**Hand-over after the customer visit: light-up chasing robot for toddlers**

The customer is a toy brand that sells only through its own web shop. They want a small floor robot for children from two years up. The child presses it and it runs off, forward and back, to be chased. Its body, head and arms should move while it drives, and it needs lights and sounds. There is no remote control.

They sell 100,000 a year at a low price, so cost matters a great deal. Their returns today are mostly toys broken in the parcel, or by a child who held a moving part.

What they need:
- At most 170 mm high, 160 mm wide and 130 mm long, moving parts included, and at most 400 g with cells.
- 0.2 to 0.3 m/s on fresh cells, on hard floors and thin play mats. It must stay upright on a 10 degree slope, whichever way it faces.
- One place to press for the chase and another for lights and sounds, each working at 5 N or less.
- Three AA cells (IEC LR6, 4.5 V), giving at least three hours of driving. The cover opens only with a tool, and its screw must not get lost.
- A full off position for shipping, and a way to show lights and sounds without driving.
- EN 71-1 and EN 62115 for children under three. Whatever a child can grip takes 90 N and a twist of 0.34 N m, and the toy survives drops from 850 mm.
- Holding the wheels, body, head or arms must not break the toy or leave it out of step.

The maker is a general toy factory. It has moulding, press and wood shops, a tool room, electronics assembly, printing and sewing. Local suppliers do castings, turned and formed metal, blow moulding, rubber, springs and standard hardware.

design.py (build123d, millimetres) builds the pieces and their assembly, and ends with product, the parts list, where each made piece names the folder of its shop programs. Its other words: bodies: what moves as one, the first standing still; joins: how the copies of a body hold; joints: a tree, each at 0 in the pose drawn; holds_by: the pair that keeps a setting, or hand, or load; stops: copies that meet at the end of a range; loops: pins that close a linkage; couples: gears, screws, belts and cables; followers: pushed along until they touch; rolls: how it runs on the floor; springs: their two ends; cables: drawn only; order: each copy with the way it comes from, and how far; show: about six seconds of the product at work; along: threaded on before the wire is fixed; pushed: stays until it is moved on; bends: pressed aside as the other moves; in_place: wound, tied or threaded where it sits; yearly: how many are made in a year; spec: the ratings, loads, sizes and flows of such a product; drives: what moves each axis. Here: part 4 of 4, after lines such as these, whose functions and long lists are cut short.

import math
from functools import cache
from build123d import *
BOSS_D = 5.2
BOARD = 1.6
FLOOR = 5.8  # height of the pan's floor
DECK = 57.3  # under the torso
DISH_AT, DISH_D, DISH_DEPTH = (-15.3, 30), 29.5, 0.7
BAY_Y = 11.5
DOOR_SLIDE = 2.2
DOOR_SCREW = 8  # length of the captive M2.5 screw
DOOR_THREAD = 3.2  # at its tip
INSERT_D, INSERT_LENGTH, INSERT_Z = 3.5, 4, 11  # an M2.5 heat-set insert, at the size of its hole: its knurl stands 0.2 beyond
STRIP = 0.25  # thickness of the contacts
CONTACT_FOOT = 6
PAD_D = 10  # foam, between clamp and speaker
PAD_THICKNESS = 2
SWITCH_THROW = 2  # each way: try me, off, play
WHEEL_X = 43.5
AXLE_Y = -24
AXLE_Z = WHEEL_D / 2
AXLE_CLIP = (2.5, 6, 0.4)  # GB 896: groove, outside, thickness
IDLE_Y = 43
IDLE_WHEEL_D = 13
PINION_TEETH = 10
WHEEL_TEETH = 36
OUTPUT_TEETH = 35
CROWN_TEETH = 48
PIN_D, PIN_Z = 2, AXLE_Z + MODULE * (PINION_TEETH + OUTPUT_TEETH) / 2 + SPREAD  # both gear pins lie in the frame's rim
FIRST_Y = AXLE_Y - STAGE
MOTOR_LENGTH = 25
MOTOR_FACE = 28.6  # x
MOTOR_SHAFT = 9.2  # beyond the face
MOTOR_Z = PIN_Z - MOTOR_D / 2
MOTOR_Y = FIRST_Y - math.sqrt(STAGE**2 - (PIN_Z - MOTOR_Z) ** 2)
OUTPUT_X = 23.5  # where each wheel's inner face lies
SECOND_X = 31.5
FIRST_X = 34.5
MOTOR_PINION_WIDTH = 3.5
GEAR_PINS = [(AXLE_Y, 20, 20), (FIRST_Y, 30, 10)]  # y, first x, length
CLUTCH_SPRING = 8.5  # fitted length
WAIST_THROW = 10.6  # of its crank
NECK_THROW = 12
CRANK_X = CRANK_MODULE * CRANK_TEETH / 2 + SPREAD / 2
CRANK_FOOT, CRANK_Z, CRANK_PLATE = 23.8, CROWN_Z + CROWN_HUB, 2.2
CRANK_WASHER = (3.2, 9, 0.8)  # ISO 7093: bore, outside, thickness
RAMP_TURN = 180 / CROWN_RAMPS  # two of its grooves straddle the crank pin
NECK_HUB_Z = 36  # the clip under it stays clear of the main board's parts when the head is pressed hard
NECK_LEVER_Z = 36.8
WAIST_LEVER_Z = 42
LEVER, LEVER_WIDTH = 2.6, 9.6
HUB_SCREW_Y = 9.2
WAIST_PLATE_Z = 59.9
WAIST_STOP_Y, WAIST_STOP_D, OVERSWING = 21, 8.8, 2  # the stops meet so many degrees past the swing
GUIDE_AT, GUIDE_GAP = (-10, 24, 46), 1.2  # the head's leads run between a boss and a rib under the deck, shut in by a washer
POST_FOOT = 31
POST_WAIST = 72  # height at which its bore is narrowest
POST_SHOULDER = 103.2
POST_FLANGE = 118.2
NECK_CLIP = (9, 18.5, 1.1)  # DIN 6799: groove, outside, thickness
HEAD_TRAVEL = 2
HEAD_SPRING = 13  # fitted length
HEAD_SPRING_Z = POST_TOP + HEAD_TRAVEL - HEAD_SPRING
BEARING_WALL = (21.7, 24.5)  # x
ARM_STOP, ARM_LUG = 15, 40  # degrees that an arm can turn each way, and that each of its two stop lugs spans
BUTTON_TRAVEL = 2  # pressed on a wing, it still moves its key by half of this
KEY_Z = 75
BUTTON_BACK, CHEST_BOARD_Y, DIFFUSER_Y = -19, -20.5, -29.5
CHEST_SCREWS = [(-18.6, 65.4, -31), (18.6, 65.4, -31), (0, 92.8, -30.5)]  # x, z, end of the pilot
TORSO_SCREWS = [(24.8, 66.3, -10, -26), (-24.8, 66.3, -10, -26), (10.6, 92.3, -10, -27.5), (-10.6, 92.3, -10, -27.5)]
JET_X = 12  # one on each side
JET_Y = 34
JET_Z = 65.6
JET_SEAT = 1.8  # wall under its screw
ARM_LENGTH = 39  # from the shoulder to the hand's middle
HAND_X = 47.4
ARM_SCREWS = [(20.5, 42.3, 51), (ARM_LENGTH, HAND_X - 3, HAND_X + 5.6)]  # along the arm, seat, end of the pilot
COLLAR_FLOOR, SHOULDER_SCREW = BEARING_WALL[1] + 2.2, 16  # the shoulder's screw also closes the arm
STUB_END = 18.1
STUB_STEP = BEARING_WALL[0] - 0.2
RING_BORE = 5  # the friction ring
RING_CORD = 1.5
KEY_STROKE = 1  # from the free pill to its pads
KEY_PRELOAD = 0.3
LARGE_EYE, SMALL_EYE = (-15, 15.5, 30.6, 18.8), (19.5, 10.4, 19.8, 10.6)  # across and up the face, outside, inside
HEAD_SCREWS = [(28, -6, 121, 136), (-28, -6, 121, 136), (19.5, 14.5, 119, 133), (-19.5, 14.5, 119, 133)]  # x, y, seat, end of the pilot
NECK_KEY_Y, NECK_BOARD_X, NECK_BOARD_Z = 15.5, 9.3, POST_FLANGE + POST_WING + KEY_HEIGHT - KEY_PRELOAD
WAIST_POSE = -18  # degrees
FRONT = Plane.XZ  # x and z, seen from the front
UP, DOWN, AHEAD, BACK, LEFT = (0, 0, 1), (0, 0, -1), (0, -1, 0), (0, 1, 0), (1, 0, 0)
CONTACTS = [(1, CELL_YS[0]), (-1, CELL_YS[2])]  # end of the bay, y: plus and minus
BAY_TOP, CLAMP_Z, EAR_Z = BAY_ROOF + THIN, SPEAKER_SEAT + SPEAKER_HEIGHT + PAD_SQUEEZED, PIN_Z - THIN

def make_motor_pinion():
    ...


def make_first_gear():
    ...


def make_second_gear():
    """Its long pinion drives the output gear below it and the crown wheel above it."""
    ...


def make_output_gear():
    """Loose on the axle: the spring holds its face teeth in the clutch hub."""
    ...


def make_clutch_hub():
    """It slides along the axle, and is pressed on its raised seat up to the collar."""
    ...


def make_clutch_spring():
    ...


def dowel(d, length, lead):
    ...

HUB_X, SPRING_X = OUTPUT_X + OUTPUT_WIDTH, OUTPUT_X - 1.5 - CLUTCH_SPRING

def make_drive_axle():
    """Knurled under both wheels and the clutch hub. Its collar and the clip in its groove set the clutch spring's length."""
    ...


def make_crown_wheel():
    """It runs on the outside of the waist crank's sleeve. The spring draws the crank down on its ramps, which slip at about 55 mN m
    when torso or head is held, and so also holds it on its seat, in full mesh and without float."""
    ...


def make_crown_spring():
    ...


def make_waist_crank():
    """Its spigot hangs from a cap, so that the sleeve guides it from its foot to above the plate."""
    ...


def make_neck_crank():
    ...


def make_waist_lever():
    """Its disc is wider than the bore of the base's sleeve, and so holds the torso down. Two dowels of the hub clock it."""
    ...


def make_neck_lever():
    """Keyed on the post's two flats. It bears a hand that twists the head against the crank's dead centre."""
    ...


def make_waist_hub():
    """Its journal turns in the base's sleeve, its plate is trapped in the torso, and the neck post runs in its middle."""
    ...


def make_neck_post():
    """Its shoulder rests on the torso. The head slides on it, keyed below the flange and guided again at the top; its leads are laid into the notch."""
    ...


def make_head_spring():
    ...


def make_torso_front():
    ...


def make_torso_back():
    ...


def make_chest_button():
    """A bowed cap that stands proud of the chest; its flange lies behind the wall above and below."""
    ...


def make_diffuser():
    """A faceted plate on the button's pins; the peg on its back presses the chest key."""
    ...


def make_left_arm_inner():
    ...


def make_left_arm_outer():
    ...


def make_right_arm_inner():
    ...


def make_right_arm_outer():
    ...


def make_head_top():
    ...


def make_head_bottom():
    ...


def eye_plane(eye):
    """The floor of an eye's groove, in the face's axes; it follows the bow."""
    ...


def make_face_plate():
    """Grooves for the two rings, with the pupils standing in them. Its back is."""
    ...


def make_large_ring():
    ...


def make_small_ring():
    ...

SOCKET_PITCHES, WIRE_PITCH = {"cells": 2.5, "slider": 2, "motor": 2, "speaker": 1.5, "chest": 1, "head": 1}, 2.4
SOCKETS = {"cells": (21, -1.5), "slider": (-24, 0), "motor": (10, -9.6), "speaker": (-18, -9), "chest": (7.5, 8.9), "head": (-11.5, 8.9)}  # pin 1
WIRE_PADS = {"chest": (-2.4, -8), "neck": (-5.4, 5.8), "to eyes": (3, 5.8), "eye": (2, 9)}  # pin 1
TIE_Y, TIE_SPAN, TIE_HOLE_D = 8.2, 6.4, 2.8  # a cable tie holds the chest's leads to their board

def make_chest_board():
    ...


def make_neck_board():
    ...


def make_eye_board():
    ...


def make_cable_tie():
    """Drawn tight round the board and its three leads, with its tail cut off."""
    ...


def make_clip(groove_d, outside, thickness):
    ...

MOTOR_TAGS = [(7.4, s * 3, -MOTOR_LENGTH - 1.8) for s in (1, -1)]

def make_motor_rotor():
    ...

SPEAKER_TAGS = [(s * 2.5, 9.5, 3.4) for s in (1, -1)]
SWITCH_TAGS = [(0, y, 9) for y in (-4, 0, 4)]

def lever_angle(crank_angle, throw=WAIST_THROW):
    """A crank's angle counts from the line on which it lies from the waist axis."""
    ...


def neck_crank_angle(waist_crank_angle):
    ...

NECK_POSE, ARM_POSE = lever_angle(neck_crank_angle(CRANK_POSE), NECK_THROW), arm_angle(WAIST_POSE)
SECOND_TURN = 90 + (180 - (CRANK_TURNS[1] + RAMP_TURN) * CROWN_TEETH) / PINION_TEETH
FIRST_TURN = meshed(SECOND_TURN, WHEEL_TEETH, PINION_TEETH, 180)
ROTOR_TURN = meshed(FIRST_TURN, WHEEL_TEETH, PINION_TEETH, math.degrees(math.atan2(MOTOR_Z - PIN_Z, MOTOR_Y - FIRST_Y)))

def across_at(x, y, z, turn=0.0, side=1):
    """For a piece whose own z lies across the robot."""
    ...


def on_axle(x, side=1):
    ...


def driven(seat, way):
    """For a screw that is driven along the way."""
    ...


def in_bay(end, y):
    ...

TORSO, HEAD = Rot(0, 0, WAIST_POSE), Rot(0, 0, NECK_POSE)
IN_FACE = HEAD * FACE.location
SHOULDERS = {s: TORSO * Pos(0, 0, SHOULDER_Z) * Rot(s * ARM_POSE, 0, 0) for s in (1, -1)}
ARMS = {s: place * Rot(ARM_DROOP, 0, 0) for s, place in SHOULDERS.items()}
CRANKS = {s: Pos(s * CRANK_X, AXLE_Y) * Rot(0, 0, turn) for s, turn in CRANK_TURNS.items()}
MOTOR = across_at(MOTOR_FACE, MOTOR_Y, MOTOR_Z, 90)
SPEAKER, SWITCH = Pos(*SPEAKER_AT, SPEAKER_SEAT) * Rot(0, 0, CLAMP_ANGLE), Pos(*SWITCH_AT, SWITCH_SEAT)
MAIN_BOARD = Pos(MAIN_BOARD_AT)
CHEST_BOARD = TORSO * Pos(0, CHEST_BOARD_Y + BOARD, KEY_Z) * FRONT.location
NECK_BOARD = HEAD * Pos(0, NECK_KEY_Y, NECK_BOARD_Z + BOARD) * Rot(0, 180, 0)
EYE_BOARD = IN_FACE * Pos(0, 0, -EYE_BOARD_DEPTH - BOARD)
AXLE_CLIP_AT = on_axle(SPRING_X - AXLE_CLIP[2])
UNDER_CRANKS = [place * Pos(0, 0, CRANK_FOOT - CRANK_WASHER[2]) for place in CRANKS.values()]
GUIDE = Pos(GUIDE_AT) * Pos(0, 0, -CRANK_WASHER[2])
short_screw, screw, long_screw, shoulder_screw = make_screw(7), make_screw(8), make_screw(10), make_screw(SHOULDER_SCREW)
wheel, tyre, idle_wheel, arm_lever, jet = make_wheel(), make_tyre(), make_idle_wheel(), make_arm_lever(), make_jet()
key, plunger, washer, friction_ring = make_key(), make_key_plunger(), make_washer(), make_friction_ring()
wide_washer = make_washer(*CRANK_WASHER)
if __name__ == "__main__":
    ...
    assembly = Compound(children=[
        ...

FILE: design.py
        MOTOR * Pos(0, 0, -MOTOR_LENGTH - 0.9) * make_motor_rotor(),  # Motor rotor-1
        across_at(MOTOR_FACE + MOTOR_SHAFT - MOTOR_PINION_WIDTH, MOTOR_Y, MOTOR_Z, ROTOR_TURN) * make_motor_pinion(),  # Motor pinion-1
        across_at(FIRST_X, FIRST_Y, PIN_Z, FIRST_TURN) * make_first_gear(),  # First gear-1
        across_at(SECOND_X, AXLE_Y, PIN_Z, SECOND_TURN) * make_second_gear(),  # Second gear-1
        across_at(GEAR_PINS[0][1], AXLE_Y, PIN_Z) * dowel(PIN_D, GEAR_PINS[0][2], 0.2),  # Long gear pin-1
        across_at(GEAR_PINS[1][1], FIRST_Y, PIN_Z) * dowel(PIN_D, GEAR_PINS[1][2], 0.2),  # Short gear pin-1
        on_axle(0) * make_drive_axle(),  # Drive axle-1
        on_axle(OUTPUT_X) * make_output_gear(),  # Output gear-1
        on_axle(HUB_X) * make_clutch_hub(),  # Clutch hub-1
        on_axle(SPRING_X) * make_clutch_spring(),  # Clutch spring-1
        AXLE_CLIP_AT * make_clip(*AXLE_CLIP),  # Axle clip-1
        *[on_axle(WHEEL_X, s) * wheel for s in (1, -1)],  # Wheel
        *[on_axle(WHEEL_X, s) * tyre for s in (1, -1)],  # Tyre
        CRANKS[1] * Rot(0, 0, RAMP_TURN) * make_crown_wheel(),  # Crown wheel-1
        CRANKS[1] * Pos(0, 0, CRANK_FOOT) * make_crown_spring(),  # Crown spring-1
        CRANKS[1] * make_waist_crank(),  # Waist crank-1
        CRANKS[-1] * make_neck_crank(),  # Neck crank-1
        *[place * wide_washer for place in UNDER_CRANKS],  # Crank washer
        *[place * driven((0, 0, 0), UP) * screw for place in UNDER_CRANKS],  # Crank screw
        GUIDE * wide_washer,  # Cable washer-1
        GUIDE * driven((0, 0, 0), UP) * short_screw,  # Cable screw-1
        TORSO * make_waist_hub(),  # Waist hub-1
        TORSO * make_waist_lever(),  # Waist lever-1
        *[TORSO * driven((0, s * HUB_SCREW_Y, WAIST_LEVER_Z), UP) * screw for s in (1, -1)],  # Waist screw
        TORSO * make_torso_front(),  # Torso front-1
        TORSO * make_torso_back(),  # Torso back-1
        *[TORSO * driven((x, seat, z), AHEAD) * long_screw for x, z, seat, _ in TORSO_SCREWS],  # Torso screw
        *[TORSO * Plane((s * JET_X, JET_Y, JET_Z), x_dir=LEFT, z_dir=BACK).location * jet for s in (1, -1)],  # Jet
        *[TORSO * driven((s * JET_X, JET_Y - JET_SEAT, JET_Z), BACK) * short_screw for s in (1, -1)],  # Jet screw
        TORSO * make_chest_button(),  # Chest button-1
        TORSO * Pos(0, DIFFUSER_Y, KEY_Z) * FRONT.location * make_diffuser(),  # Diffuser-1
        CHEST_BOARD * make_chest_board(),  # Chest board-1
        CHEST_BOARD * Pos(0, TIE_Y) * make_cable_tie(),  # Cable tie-1
        *[TORSO * driven((x, CHEST_BOARD_Y + BOARD, z), AHEAD) * short_screw for x, z, _ in CHEST_SCREWS],  # Chest board screw
        *[place * Pos(0, 0, BOARD) * key for place in (CHEST_BOARD, NECK_BOARD)],  # Key dome
        *[place * Pos(0, 0, BOARD - KEY_PRELOAD) * plunger for place in (CHEST_BOARD, NECK_BOARD)],  # Key plunger
        ARMS[1] * make_left_arm_inner(),  # Left arm inner-1
        ARMS[1] * make_left_arm_outer(),  # Left arm outer-1
        ARMS[-1] * make_right_arm_inner(),  # Right arm inner-1
        ARMS[-1] * make_right_arm_outer(),  # Right arm outer-1
        *[place * driven((s * seat, -along, 0), (s, 0, 0)) * screw for s, place in ARMS.items() for along, seat, _ in ARM_SCREWS],  # Arm screw
        *[place * Rot(0, 0, 90 - 90 * s) * arm_lever for s, place in SHOULDERS.items()],  # Arm lever
        *[place * across_at(s * (STUB_STEP - RING_CORD * 0.7), 0, 0) * friction_ring for s, place in SHOULDERS.items()],  # Friction ring
        *[place * driven((s * STUB_END, 0, 0), (s, 0, 0)) * washer for s, place in SHOULDERS.items()],  # Arm lever washer
        *[place * driven((s * (STUB_END - 0.5), 0, 0), (s, 0, 0)) * shoulder_screw for s, place in SHOULDERS.items()],  # Arm lever screw
        HEAD * make_neck_post(),  # Neck post-1
        HEAD * make_neck_lever(),  # Neck lever-1
        HEAD * Pos(0, 0, NECK_HUB_Z - NECK_CLIP[2] - 0.02) * make_clip(*NECK_CLIP),  # Neck clip-1
        HEAD * Pos(0, 0, HEAD_SPRING_Z) * make_head_spring(),  # Head spring-1
        HEAD * make_head_bottom(),  # Head bottom-1
        HEAD * make_head_top(),  # Head top-1
        *[HEAD * driven((x, y, seat), UP) * screw for x, y, seat, _ in HEAD_SCREWS],  # Head screw
        NECK_BOARD * make_neck_board(),  # Neck board-1
        *[NECK_BOARD * driven((s * NECK_BOARD_X, 0, 0), UP) * short_screw for s in (1, -1)],  # Neck board screw
        IN_FACE * make_face_plate(),  # Face plate-1
        IN_FACE * eye_plane(LARGE_EYE).location * make_large_ring(),  # Large eye ring-1
        IN_FACE * eye_plane(SMALL_EYE).location * make_small_ring(),  # Small eye ring-1
        EYE_BOARD * make_eye_board(),  # Eye board-1
        *[EYE_BOARD * driven((x, y, 0), UP) * short_screw for x, y, *_ in (LARGE_EYE, SMALL_EYE)],  # Eye board screw
    ])


# ---------------------------------------------------------------- product
def at(place, point=(0, 0, 0)):
    return [round(v, 3) for v in (place * Pos(point)).position]


def toward(place, way):
    return [round(v, 5) for v in (place * Pos(way)).position - place.position]


def copies(name, *numbers):
    return [f"{name}-{k}" for k in numbers or [1]]


def ones(*names):
    return [f"{name}-1" for name in names]


def made(material, finish, *names, **more):
    return {name: {"folder": name.lower().replace(" ", "_"), "material": material, "finish": finish, **more} for name in names}


def bought(size, *names, **more):
    return {name: {"bought": size, **more} for name in names}


def put(names, way=None, travel=25, place=Location()):
    return {"put": names, **({"from": toward(place, way), "travel": travel} if way else {})}


def hinge(name, on, moves, place, axis, **more):
    return {"name": name, "type": "hinge", "on": on, "moves": moves, "at": place, "axis": list(axis), **more}


def key_joint(name, on, board_, k):
    return {"name": name, "type": "slide", "on": on, "moves": name, "at": at(board_, (0, 0, BOARD + KEY_STROKE)), "axis": toward(board_, DOWN),
            "range": [-KEY_PRELOAD, round(KEY_STROKE - KEY_PRELOAD, 2)]}


def span(angles, pose):
    return [round(min(angles) - pose, 1), round(max(angles) - pose, 1)]


SHOULDER_PIECES = ("Friction ring", "Arm lever", "Arm lever washer", "Arm lever screw")


def arm_copies(name, k):
    return ones(f"{name} arm inner", f"{name} arm outer") + copies("Arm screw", 2 * k - 1, 2 * k) + [f"{piece}-{k}" for piece in SHOULDER_PIECES]


def arm_steps(name, s, k):
    inward = (-s, 0, 0)
    return {"group": f"{name} arm".lower(), "steps": [
        put(ones(f"{name} arm outer")), put(ones(f"{name} arm inner"), inward, 30, TORSO),
        put(copies("Arm screw", 2 * k - 1, 2 * k), inward, 30, TORSO),
        *(put(copies(piece, k), inward, 20, TORSO) for piece in SHOULDER_PIECES)]}


def crank_slot(lever, crank_, s, throw, z):
    pin = at(CRANKS[s], (throw, 0, z + LEVER / 2))
    return {"between": [lever, crank_], "type": "slot", "at": pin, "axis": list(UP), "along": list(Vector(pin[:2]).normalized())}


def on(body, *points, place=Location()):
    return [(body, Vector(at(place, p))) for p in points]


def plug(socket, pin):
    """From a pin of a socket on the main board, up out of its plug."""
    x, y = SOCKETS[socket]
    return on("base", *((x + pin * SOCKET_PITCHES[socket], y, BOARD + z) for z in (0, 6)), place=MAIN_BOARD)


def pad(body, place, pads, pin):
    """Down to a solder pad on the back of a small board."""
    x, y = WIRE_PADS[pads]
    return on(body, *((x + pin * WIRE_PITCH, y, z) for z in (-2, 0)), place=place)


def wire(d, colour, way):
    steps = [(b - a).normalized() for (_, a), (_, b) in zip(way, way[1:])]
    heads = [(a + b).normalized() for a, b in zip([steps[0], *steps], [*steps, steps[-1]])]
    heads[1], heads[-2] = steps[0], steps[-1]
    return {"d": d, "finish": f"{colour} plastic",
            "through": [[body, [round(v, 2) for v in p], [round(v, 3) for v in head]] for (body, p), head in zip(way, heads)]}


def slack(socket, side, k):
    """A loop over the main board, on which the body can be held clear of the pan to be plugged in."""
    loop = [(15, 29, 40), (23, 24, 41.5), (27.5, 16, 43), (25, 9, 46), (19.5, 11, 48.5), (19, 19, 50), (17, 26, 49)]
    return plug(socket, k) + on("base", *((side * x, y, z + 0.9 * (k - 1)) for x, y, z in loop))


def chest_lead(k):
    x = 0.9 * (k - 1)
    stop = on("base", (8, 27, 47 + x), (1.5 + x, 23, 49), *((x, WAIST_STOP_Y, z) for z in (DECK - 3, WAIST_PLATE_Z + 3)))
    loop = on("torso", (4 + x, 17, 73), (8.5 + x, 8, 79), (9 + x, -3, 82), (6 + x, -10, 85.5), (2 + x, -14, 88), place=TORSO)
    tied = on("torso", *((x, TIE_Y + rise, z) for rise, z in ((3, -1), (0, -0.45), (-3, -1))), (2 * (k - 1), -4, -4), place=CHEST_BOARD)
    return slack("chest", 1, k) + stop + loop + tied + pad("torso", CHEST_BOARD, "chest", k)


def head_lead(k):
    y, (gx, gy, gz) = 0.9 * (k - 1), GUIDE_AT
    gap = gx - (BOSS_D + GUIDE_GAP) / 2 - 0.1
    guide = on("base", *((gap, gy + ahead, gz + 1.5 + y) for ahead in (3.5, 0, -4)))
    foot = on("base", (gap, 13, 41 + y), (y - 12, 5.5, 33), (-9, y + 1, 26.3), (-4.5, y, 25.5))
    bore_ = on("neck", *((0, y, z) for z in (POST_FOOT, POST_FOOT + 4, POST_WAIST, POST_FLANGE - 3, POST_FLANGE + 1.5)),
               (6, y, HEAD_SPRING_Z - 2.5), place=HEAD)
    loop = on("head", (11, 0.5 + y, 125), (13 - k, 6, 129), (7.5 - 2 * k, 14.5, 133), place=HEAD)
    return slack("head", -1, k) + guide + foot + bore_ + loop + pad("head", NECK_BOARD, "neck", k)


def eye_lead(k):
    between = on("head", (-6 - 2 * k, 14, 133), (-12 - k, 2, 129), (-6 - k, -10, 124), place=HEAD)
    return pad("head", NECK_BOARD, "to eyes", k)[::-1] + between + pad("head", EYE_BOARD, "eye", k)


def motor_lead(k):
    x, tag = -1 - 1.5 * k, Vector(at(MOTOR, MOTOR_TAGS[k]))
    under_gearbox = [(13 + 1.5 * k, 8, 39), (15 + 1.5 * k, 0, 33), (6, -6.5 - 1.5 * k, 28),
                     (x, -14.8, 22), (x, -17, 12.5), (x, -24, 10), (x, -32.5, 14.5), (x - 0.5, -34.5, 22)]
    return plug("motor", k) + on("base", *under_gearbox, tag + (-1.8, 1.5, 0), tag)


def speaker_lead(k):
    tag = Vector(at(SPEAKER, SPEAKER_TAGS[k]))
    way = [(-17 + 2 * k, 7, 39.5), (-19 + 2 * k, -3, 33), (tag.X, -14.8, 23), (tag.X, -16, 13.5)]
    return plug("speaker", k) + on("base", *way, tag + (0, 6, 0), tag)


def slider_lead(k):
    tag = Vector(at(SWITCH, SWITCH_TAGS[2 - k]))
    return plug("slider", k) + on("base", (-27 + k, 18 - 1.5 * k, 41), (-34.5, tag.Y + 2.5, 37), tag + (0, 0, 6), tag)


def cell_lead(k):
    tail = Vector(at(in_bay(*CONTACTS[k]), (0, BAY_TOP - CONTACT_FOOT + STRIP, 2.2)))
    way = [(27, 19.5, 40.5), (31.5, 20, 35), (30.5, 21.5, 27.5), (22, 23, 25),
           (0, 24, 25), (-17, 26, 25.5)] if k else [(21.5, 15, 40.5), (23.5, 5, 37)]
    return plug("cells", k) + on("base", *way, tail + ((3, 0, 2) if k else (0, 0, 5)), tail)


GREEN, WHITE, RIGHT = "#9cc832 plastic", "#f2f0f4 plastic", (-1, 0, 0)
WAISTS = [lever_angle(a) for a in range(360)]
NECKS = [lever_angle(neck_crank_angle(a), NECK_THROW) - lever_angle(a) for a in range(360)]
AXLE_TURNS_A_CRANK_TURN = CROWN_TEETH / OUTPUT_TEETH

product = {
    "name": "Robo Chase toy robot",
    "yearly": 100000,
    "pieces": {
        **made("ABS", GREEN, "Base shell", "Floor pan", "Battery door", "Face plate",
               "Left arm inner", "Left arm outer", "Right arm inner", "Right arm outer"),
        **made("ABS", WHITE, "Left panel", "Right panel", "Torso front", "Torso back", "Head top", "Head bottom",
               "Slider", "Speaker clamp", "Gearbox lid"),
        **made("ABS", "#c3cc1e plastic", "Jet"),
        **made("PC", "clear #00963f plastic", "Chest button"),
        **made("PC", "clear", "Diffuser"),
        **made("PC", "#35aaf0 plastic", "Large eye ring", "Small eye ring", set=True),  # milky and translucent, not opaque
        **made("acetal (POM)", "white plastic", "Motor pinion", "Second gear", "Clutch hub", "Waist crank",
               "Waist hub", "Arm lever", "Idle wheel", "Wheel", "Gearbox frame", "Neck lever"),
        **made("PA6", "#ece6d2 plastic", "First gear", "Output gear", "Crown wheel", "Neck crank", "Waist lever", "Neck post"),
        **made("TPE", "dark grey rubber", "Tyre"),
        **made("cold-heading steel C10C", "nickel", "Drive axle", "Idle axle"),
        **made("stainless spring steel 301", "nickel", "Cell contact", "Cell bridge", flexible=True, set=True),
        **made("spring steel", "steel", "Clutch spring", "Crown spring", "Head spring"),
        **made("FR4", "green", "Main board", "Chest board", "Neck board", "Eye board"),
        **bought("TAPPING 2.6x7", "Clamp screw", "Switch screw", "Main board screw",
                 "Chest board screw", "Neck board screw", "Eye board screw", "Jet screw", "Cable screw"),
        **bought("TAPPING 2.6x8", "Base screw", "Crank screw", "Waist screw", "Arm screw", "Head screw"),
        **bought("TAPPING 2.6x10", "Gearbox screw", "Torso screw"),
        **bought(f"TAPPING 2.6x{SHOULDER_SCREW}", "Arm lever screw"),
        **bought(f"captive pan-head screw M2.5x{DOOR_SCREW}", "Door screw", finish="zinc steel", material="steel",
                 threads=[{"male": True, "d": 2.5, "pitch": 0.45, "from": [0, 0, DOOR_THREAD - DOOR_SCREW], "to": [0, 0, -DOOR_SCREW]}]),
        **bought(f"INSERT M2.5x{INSERT_LENGTH}", "Door insert"),
        **bought("ISO7089 M3", "Arm lever washer"),
        **bought("large washer ISO 7093 M3, {} x {} x {}".format(*CRANK_WASHER), "Crank washer", "Cable washer", finish="zinc steel", material="steel"),
        **bought(f"ORING {RING_BORE}x{RING_CORD}", "Friction ring"),
        **bought(f"self-adhesive foam pad {PAD_D} x {PAD_THICKNESS}", "Foam pad", finish="black foam", material="foam"),
        **bought("cable tie 2.5 x 100", "Cable tie", finish="white plastic", material="PA6"),
        **bought(f"DIN6799 {NECK_CLIP[0]}", "Neck clip"),
        **bought("E-clip GB 896, {} x {} x {}".format(*AXLE_CLIP), "Axle clip", finish="blackened steel", material="spring steel"),
        **bought(f"ISO2338 {PIN_D}x{GEAR_PINS[0][2]}", "Long gear pin"),
        **bought(f"ISO2338 {PIN_D}x{GEAR_PINS[1][2]}", "Short gear pin"),
        **bought("CELL AA", "Cell"),
        **bought("brushed DC motor, 130 size, 4.5 V 0.25 A 6000 rpm, stall 0.9 A, knurled shaft",
                 "Motor", finish="zinc steel", material="steel", grams=16),
        **bought("brushed DC motor, 130 size, 4.5 V 0.25 A 6000 rpm, stall 0.9 A, knurled shaft", "Motor rotor", finish="steel", material="steel"),
        **bought("speaker 27 mm 8 ohm 0.5 W", "Speaker", finish="zinc steel", material="steel", grams=5),
        **bought("slide switch SPDT on-off-on 1 A with detents", "Slide switch", finish="zinc steel", material="steel", grams=1.5),
        **bought("slide switch SPDT on-off-on 1 A with detents", "Switch knob", finish="black plastic", material="acetal (POM)", grams=0.2),
        **bought(f"silicone key switch dome with carbon pill, 0.7 N, closes at {KEY_STROKE} mm, 1.5 mm over-travel in its crown",
                 "Key dome", "Key plunger", finish="grey rubber", material="silicone", grams=0.1),
    },
    "bodies": {
        "base": ones("Floor pan", "Base shell"),
        # The output gear is loose on the axle, and ratchets round it when the clutch slips
        "axle": ones("Drive axle", "Output gear", "Clutch hub", "Clutch spring", "Axle clip") + copies("Wheel", 1, 2) + copies("Tyre", 1, 2),
        "idle axle": ones("Idle axle") + copies("Idle wheel", 1, 2),
        "rotor": ones("Motor rotor", "Motor pinion"),
        "first gear": ones("First gear"),
        "second gear": ones("Second gear"),
        # The crown wheel likewise ratchets under the waist crank, which rides up on its spring
        "waist crank": ones("Crown wheel", "Waist crank", "Crank washer", "Crank screw"),
        "neck crank": ones("Neck crank") + copies("Crank washer", 2) + copies("Crank screw", 2),
        "slider": ones("Slider", "Switch knob"),
        "torso": ones("Waist hub", "Waist lever", "Torso front", "Torso back", "Chest board", "Key dome", "Cable tie")
        + copies("Waist screw", 1, 2) + copies("Torso screw", 1, 2, 3, 4)
        + copies("Jet", 1, 2) + copies("Jet screw", 1, 2) + copies("Chest board screw", 1, 2, 3),
        "button": ones("Chest button", "Diffuser"),
        "chest key": copies("Key plunger", 1),
        "head key": copies("Key plunger", 2),
        # Each lever turns its arm through a friction ring, which slips at about 60 mN m when a hand forces the arm
        "left arm": arm_copies("Left", 1),
        "right arm": arm_copies("Right", 2),
        "neck": ones("Neck post", "Neck lever", "Neck clip", "Head spring"),
        "head": ones("Head bottom", "Head top", "Neck board", "Face plate", "Large eye ring", "Small eye ring", "Eye board") + copies("Key dome", 2)
        + copies("Head screw", 1, 2, 3, 4) + copies("Neck board screw", 1, 2) + copies("Eye board screw", 1, 2),
    },

    "joins": [
        *([name, "Drive axle-1", "press"] for name in ones("Clutch hub") + copies("Wheel", 1, 2)),
        *([f"Tyre-{k}", f"Wheel-{k}", "press"] for k in (1, 2)),  # stretched on
        *([name, "Idle axle-1", "press"] for name in copies("Idle wheel", 1, 2)),
        # Each contact's tail is folded over the bay's roof
        *([name, "Floor pan-1", "stake"] for name in copies("Cell contact", 1, 2) + copies("Cell bridge", 1, 2)),
        *([name, "Face plate-1", "stake"] for name in ones("Large eye ring", "Small eye ring")),
        ["Motor pinion-1", "Motor rotor-1", "press"], ["Foam pad-1", "Speaker clamp-1", "glue"], ["Diffuser-1", "Chest button-1", "glue"],
        ["Neck clip-1", "Neck post-1", "snap"], ["Axle clip-1", "Drive axle-1", "snap"], ["Cable tie-1", "Chest board-1", "tie"],
        ["Door insert-1", "Floor pan-1", "press"],  # melted in
        ["Key dome-1", "Chest board-1", "press"], ["Key dome-2", "Neck board-1", "press"],  # their pips are pulled through
        *([f"Friction ring-{k}", name, "press"] for k, arm in ((1, "Left"), (2, "Right")) for name in (f"{arm} arm inner-1", f"Arm lever-{k}")),
    ],
    "joints": [
        hinge("drive", "base", "axle", [0, AXLE_Y, AXLE_Z], LEFT),
        hinge("idle", "base", "idle axle", [0, IDLE_Y, IDLE_WHEEL_D / 2], LEFT),
        hinge("rotor", "base", "rotor", at(MOTOR), LEFT),
        hinge("first gear", "base", "first gear", [FIRST_X, FIRST_Y, PIN_Z], LEFT),
        hinge("second gear", "base", "second gear", [SECOND_X, AXLE_Y, PIN_Z], LEFT),
        hinge("waist crank", "base", "waist crank", [CRANK_X, AXLE_Y, PIN_Z], UP),
        hinge("neck crank", "base", "neck crank", [-CRANK_X, AXLE_Y, PIN_Z], UP),
        # The linkage swings the waist 22 degrees each way, the head 25 against the base, and each arm 14, between stops at 15.
        hinge("waist", "base", "torso", [0, 0, DECK], UP, range=span(WAISTS, WAIST_POSE)),
        hinge("neck", "torso", "neck", [0, 0, POST_SHOULDER], UP, range=span(NECKS, NECK_POSE - WAIST_POSE)),
        hinge("left shoulder", "torso", "left arm", at(SHOULDERS[1], (BEARING_WALL[1], 0, 0)),
              toward(TORSO, LEFT), range=span([-ARM_STOP, ARM_STOP], ARM_POSE)),
        hinge("right shoulder", "torso", "right arm", at(SHOULDERS[-1], (-BEARING_WALL[1], 0, 0)),
              toward(TORSO, LEFT), range=span([-ARM_STOP, ARM_STOP], -ARM_POSE)),
        {"name": "head press", "type": "slide", "on": "neck", "moves": "head",
         "at": [0, 0, POST_FLANGE], "axis": list(DOWN), "range": [0, HEAD_TRAVEL]},
        # The key's web returns the button, and holds its flange against the chest
        {"name": "chest press", "type": "slide", "on": "torso", "moves": "button", "at": at(TORSO, (0, DIFFUSER_Y, KEY_Z)),
         "axis": toward(TORSO, BACK), "range": [0, BUTTON_TRAVEL], "holds_by": ["Diffuser-1", "Key plunger-1"]},
        key_joint("chest key", "torso", CHEST_BOARD, 1), key_joint("head key", "head", NECK_BOARD, 2),
        {"name": "mode", "type": "slide", "on": "base", "moves": "slider", "at": at(SWITCH), "axis": list(BACK),
         "range": [-SWITCH_THROW, SWITCH_THROW], "holds_by": ["Switch knob-1", "Slide switch-1"]},
    ],
    "stops": [
        {"joint": "head press", "at": 0, "between": ["Head bottom-1", "Neck post-1"]},
        {"joint": "head press", "at": HEAD_TRAVEL, "between": ["Head top-1", "Neck post-1"]},
        {"joint": "chest press", "at": 0, "between": ["Chest button-1", "Torso front-1"]},
        {"joint": "chest press", "at": BUTTON_TRAVEL, "between": ["Chest button-1", "Chest board-1"]},
        *({"joint": "mode", "at": s * SWITCH_THROW, "between": ["Switch knob-1", "Slide switch-1"]} for s in (1, -1)),
    ],
    "couples": [
        {"follows": "second gear", "drive": "drive", "ratio": -OUTPUT_TEETH / PINION_TEETH, "between": ["Second gear-1", "Output gear-1"]},
        {"follows": "first gear", "drive": "second gear", "ratio": -WHEEL_TEETH / PINION_TEETH, "between": ["First gear-1", "Second gear-1"]},
        {"follows": "rotor", "drive": "first gear", "ratio": -WHEEL_TEETH / PINION_TEETH, "between": ["Motor pinion-1", "First gear-1"]},
        {"follows": "waist crank", "drive": "second gear", "ratio": -PINION_TEETH / CROWN_TEETH, "between": ["Crown wheel-1", "Second gear-1"]},
        {"follows": "neck crank", "drive": "waist crank", "ratio": -1, "between": ["Neck crank-1", "Waist crank-1"]},
    ],
    "loops": [crank_slot("torso", "waist crank", 1, WAIST_THROW, WAIST_LEVER_Z), crank_slot("neck", "neck crank", -1, NECK_THROW, NECK_LEVER_Z)],
    "followers": [
        *({"joint": f"{name} shoulder", "between": [f"Arm lever-{k}", "Base shell-1"], "pushed": True} for name, k in (("left", 1), ("right", 2))),
        {"joint": "chest key", "between": ["Key plunger-1", "Diffuser-1"], "toward": -1},
        {"joint": "head key", "between": ["Key plunger-2", "Neck post-1"], "toward": -1},
    ],
    # Past the key's closing, head and button squeeze its hollow crown until they meet their stops.
    "bends": [["Key plunger-1", "Diffuser-1"], ["Key plunger-2", "Neck post-1"]],
    # The motor gives the rated torque through 45.4:1; the peak is where the wheels' clutch slips.
    "drives": [{"joint": "drive", "by": ["Motor-1", "Motor rotor-1"], "rated": 0.02, "peak": 0.045, "speed": 790}],
    "rolls": {"along": list(AHEAD), "wheels": [["drive", "Tyre-1"], ["idle", "Idle wheel-1"]], "driven_by": "drive"},
    "springs": [
        {"copy": "Head spring-1", "from": ["neck", [0, 0, HEAD_SPRING_Z]], "to": ["head", [0, 0, HEAD_SPRING_Z + HEAD_SPRING]]},
        {"copy": "Crown spring-1", "from": ["waist crank", [CRANK_X, AXLE_Y, CRANK_FOOT]], "to": ["base", [CRANK_X, AXLE_Y, PIN_Z]]},
        {"copy": "Clutch spring-1", "from": ["axle", at(on_axle(SPRING_X))], "to": ["axle", at(on_axle(SPRING_X + CLUTCH_SPRING))]},
    ],
    # One rail: three AA cells, 4.5 V and 1 A at most, on J1 of the main board, through its resettable fuse and the slider (J2), which cuts everything.
    # Motor (0.25 A, 0.9 A stalled): the H-bridge Q1 to Q4, J3; the controller stops it after a second above 0.45 A in the shunt R1.
    # Speaker (0.33 A at its peak): the voice chip U2 and the bridge Q7 to Q10, J4.
    # Chest lamps (15 mA, Q5) and chest key: J5, up through the rear waist stop.
    # Eye lamps (24 mA, Q6) and head key: J6, up the neck post to the neck board, and on to the eye board.
    "cables": [
        *(wire(1.2, colour, lead(k)) for lead in (cell_lead, motor_lead) for k, colour in enumerate(("red", "black"))),
        *(wire(1.2, colour, slider_lead(k)) for k, colour in enumerate(("orange", "red", "brown"))),
        *(wire(0.9, "white", speaker_lead(k)) for k in range(2)),
        *(wire(0.8, colour, lead(k)) for lead in (chest_lead, head_lead) for k, colour in enumerate(("blue", "yellow", "black"))),
        *(wire(0.9, colour, eye_lead(k)) for k, colour in enumerate(("blue", "black"))),
    ],
    # Chest and neck board come with their leads and plugs. The head's plug drops down the post before the spring goes in; the chest's hangs out of
    # the waist plate, and drops through the rear stop as the torso is set on. Both are plugged in before the body is lowered.
    # For that, a pin through the timing holes has set the cranks at home, and the torso is turned left and the head right, to their stops.
    # The door's screw stays in the door
    "order": [
        put(ones("Floor pan")), put(ones("Door insert"), UP), put(copies("Cell contact", 1, 2) + copies("Cell bridge", 1, 2), DOWN),
        put(ones("Speaker"), UP), {"group": "clamp", "steps": [put(ones("Speaker clamp")), put(ones("Foam pad"), DOWN)]},
        put(["@clamp"], UP), put(copies("Clamp screw", 1, 2), UP),
        put(ones("Slider"), UP), put(ones("Slide switch", "Switch knob"), UP), put(copies("Switch screw", 1, 2), UP),
        {"group": "idle axle", "steps": [put(ones("Idle axle")), put(copies("Idle wheel", 1), LEFT), put(copies("Idle wheel", 2), RIGHT)]},
        put(["@idle axle"], UP, 50),
        {"group": "axle", "steps": [
            put(ones("Drive axle")), put(ones("Clutch hub"), RIGHT, 85), put(ones("Output gear"), RIGHT, 80),
            put(ones("Clutch spring"), RIGHT, 75), put(ones("Axle clip"), RIGHT, 10, AXLE_CLIP_AT),
            put(copies("Wheel", 1), LEFT), put(copies("Wheel", 2), RIGHT), put(copies("Tyre", 1), LEFT), put(copies("Tyre", 2), RIGHT)]},
        put(["@axle"], UP, 50), put(ones("Gearbox frame"), UP, 50),
        {"group": "motor", "steps": [put(ones("Motor", "Motor rotor")), put(ones("Motor pinion"), LEFT)]}, put(["@motor"], UP, 40),
        {"group": "gears", "steps": [put(ones("Second gear")), put(ones("First gear"), LEFT), put(ones("Long gear pin", "Short gear pin"), LEFT)]},
        put(["@gears"], UP),
        {"group": "lid", "steps": [
            put(ones("Gearbox lid")), put(ones("Crown wheel"), UP), put(ones("Waist crank"), UP), put(ones("Neck crank"), UP), put(ones("Crown spring"), DOWN),
            put(copies("Crank washer", 1, 2), DOWN), put(copies("Crank screw", 1, 2), DOWN)]},
        put(["@lid"], UP, 30), put(copies("Gearbox screw", 1, 2, 3), UP), put(ones("Main board"), UP), put(copies("Main board screw", 1, 2, 3), UP),
        {"group": "body", "steps": [
            put(ones("Base shell")),
            {"group": "torso", "steps": [
                put(ones("Torso front")),
                {"group": "button", "steps": [put(ones("Chest button")), put(ones("Diffuser"), BACK, 25, TORSO)]}, put(["@button"], BACK, 45, TORSO),
                {"group": "chest board", "steps": [put(ones("Chest board")), put(["Key dome-1", "Key plunger-1"], AHEAD, 10, TORSO),
                    {"put": ones("Cable tie"), "in_place": "tied"}]}, put(["@chest board"], BACK, 35, TORSO),
                put(copies("Chest board screw", 1, 2, 3), BACK, 35, TORSO), put(ones("Waist hub"), BACK, 45, TORSO),
                arm_steps("Left", 1, 1), put(["@left arm"], BACK, 60, TORSO), arm_steps("Right", -1, 2), put(["@right arm"], BACK, 60, TORSO),
                {"group": "head", "steps": [
                    put(ones("Head bottom")), put(ones("Neck post"), UP, 100),
                    {"group": "neck board", "steps": [put(ones("Neck board")), put(["Key dome-2", "Key plunger-2"], DOWN, 10)]},
                    put(["@neck board"], UP), put(copies("Neck board screw", 1, 2), UP),
                    {"group": "face", "steps": [
                        put(ones("Face plate")), put(ones("Large eye ring"), UP, 10, IN_FACE * eye_plane(LARGE_EYE).location),
                        put(ones("Small eye ring"), UP, 10, IN_FACE * eye_plane(SMALL_EYE).location),
                        put(ones("Eye board"), DOWN, 15, IN_FACE), put(copies("Eye board screw", 1, 2), DOWN, 15, IN_FACE)]},
                    put(["@face"], BACK, 30, IN_FACE), put(ones("Head spring"), UP),
                    put(ones("Head top"), UP, 40), put(copies("Head screw", 1, 2, 3, 4), DOWN, 35)]},
                put(["@head"], UP, 80),
                {"group": "back", "steps": [put(ones("Torso back")),
                                            put(copies("Jet", 1, 2), BACK, 15, TORSO), put(copies("Jet screw", 1, 2), AHEAD, 55, TORSO)]},
                put(["@back"], BACK, 50, TORSO), put(copies("Torso screw", 1, 2, 3, 4), BACK, 55, TORSO)]},
            put(["@torso"], UP, 45), put(ones("Waist lever"), DOWN, 45),
            put(copies("Waist screw", 1, 2), DOWN, 45), put(ones("Neck lever"), DOWN, 40),
            {"put": ones("Neck clip"), "path": [toward(HEAD, (-16, 0, 0)), [0, 0, -30]]},
            put(ones("Cable washer"), DOWN, 45), put(ones("Cable screw"), DOWN, 50)]},
        put(ones("Left panel", "Right panel"), UP, 50), put(["@body"], UP, 50),
        put(copies("Base screw", 1, 2, 3, 4, 5), DOWN, 50), put(copies("Cell", 1, 2, 3), DOWN),
        {"put": ones("Battery door"), "path": [[DOOR_SLIDE, 0, 0], [0, 0, -15]]}, put(ones("Door screw"), DOWN, 15),
    ],
    "show": [
        {"move": {"head press": HEAD_TRAVEL}, "seconds": 0.3}, {"move": {"head press": 0}, "light": True, "seconds": 0.3},
        {"move": {"drive": 720 * AXLE_TURNS_A_CRANK_TURN}, "seconds": 2.4, "steady": True}, {"move": {"drive": 0}, "seconds": 2.4, "steady": True},
        {"move": {"chest press": BUTTON_TRAVEL}, "seconds": 0.3}, {"move": {"chest press": 0}, "seconds": 0.3},
    ],
    "spec": {"size": [135, 115, 150], "grams": 350, "volts": 4.5, "loads": [
        {"on": "Head top-1", "newtons": 90, "way": list(DOWN), "at": [0, 0, 144]},
        {"on": "Chest button-1", "newtons": 90, "way": toward(TORSO, BACK), "at": at(TORSO, (0, -39.4, KEY_Z))},
        {"on": "Left arm outer-1", "newtons": 90, "way": toward(TORSO, LEFT), "at": at(ARMS[1], (HAND_X + 5, -ARM_LENGTH, 0))},
        {"on": "Head top-1", "newtons": 90, "way": toward(HEAD, RIGHT), "at": at(HEAD, (36, -2, 132))},
        {"on": "Face plate-1", "newtons": 90, "way": toward(IN_FACE, DOWN), "at": at(IN_FACE, (*SMALL_EYE[:2], -1))},
        {"on": "Battery door-1", "newtons": 100, "way": list(DOWN), "at": [0, BAY_Y, FLOOR]},  # the cells in a fall
        {"on": "Left panel-1", "newtons": 90, "way": list(RIGHT), "at": [62, *DISH_AT]},
        *({"joint": joint, "newton_metres": 0.34} for joint in ("waist", "neck")),
    ]},
}
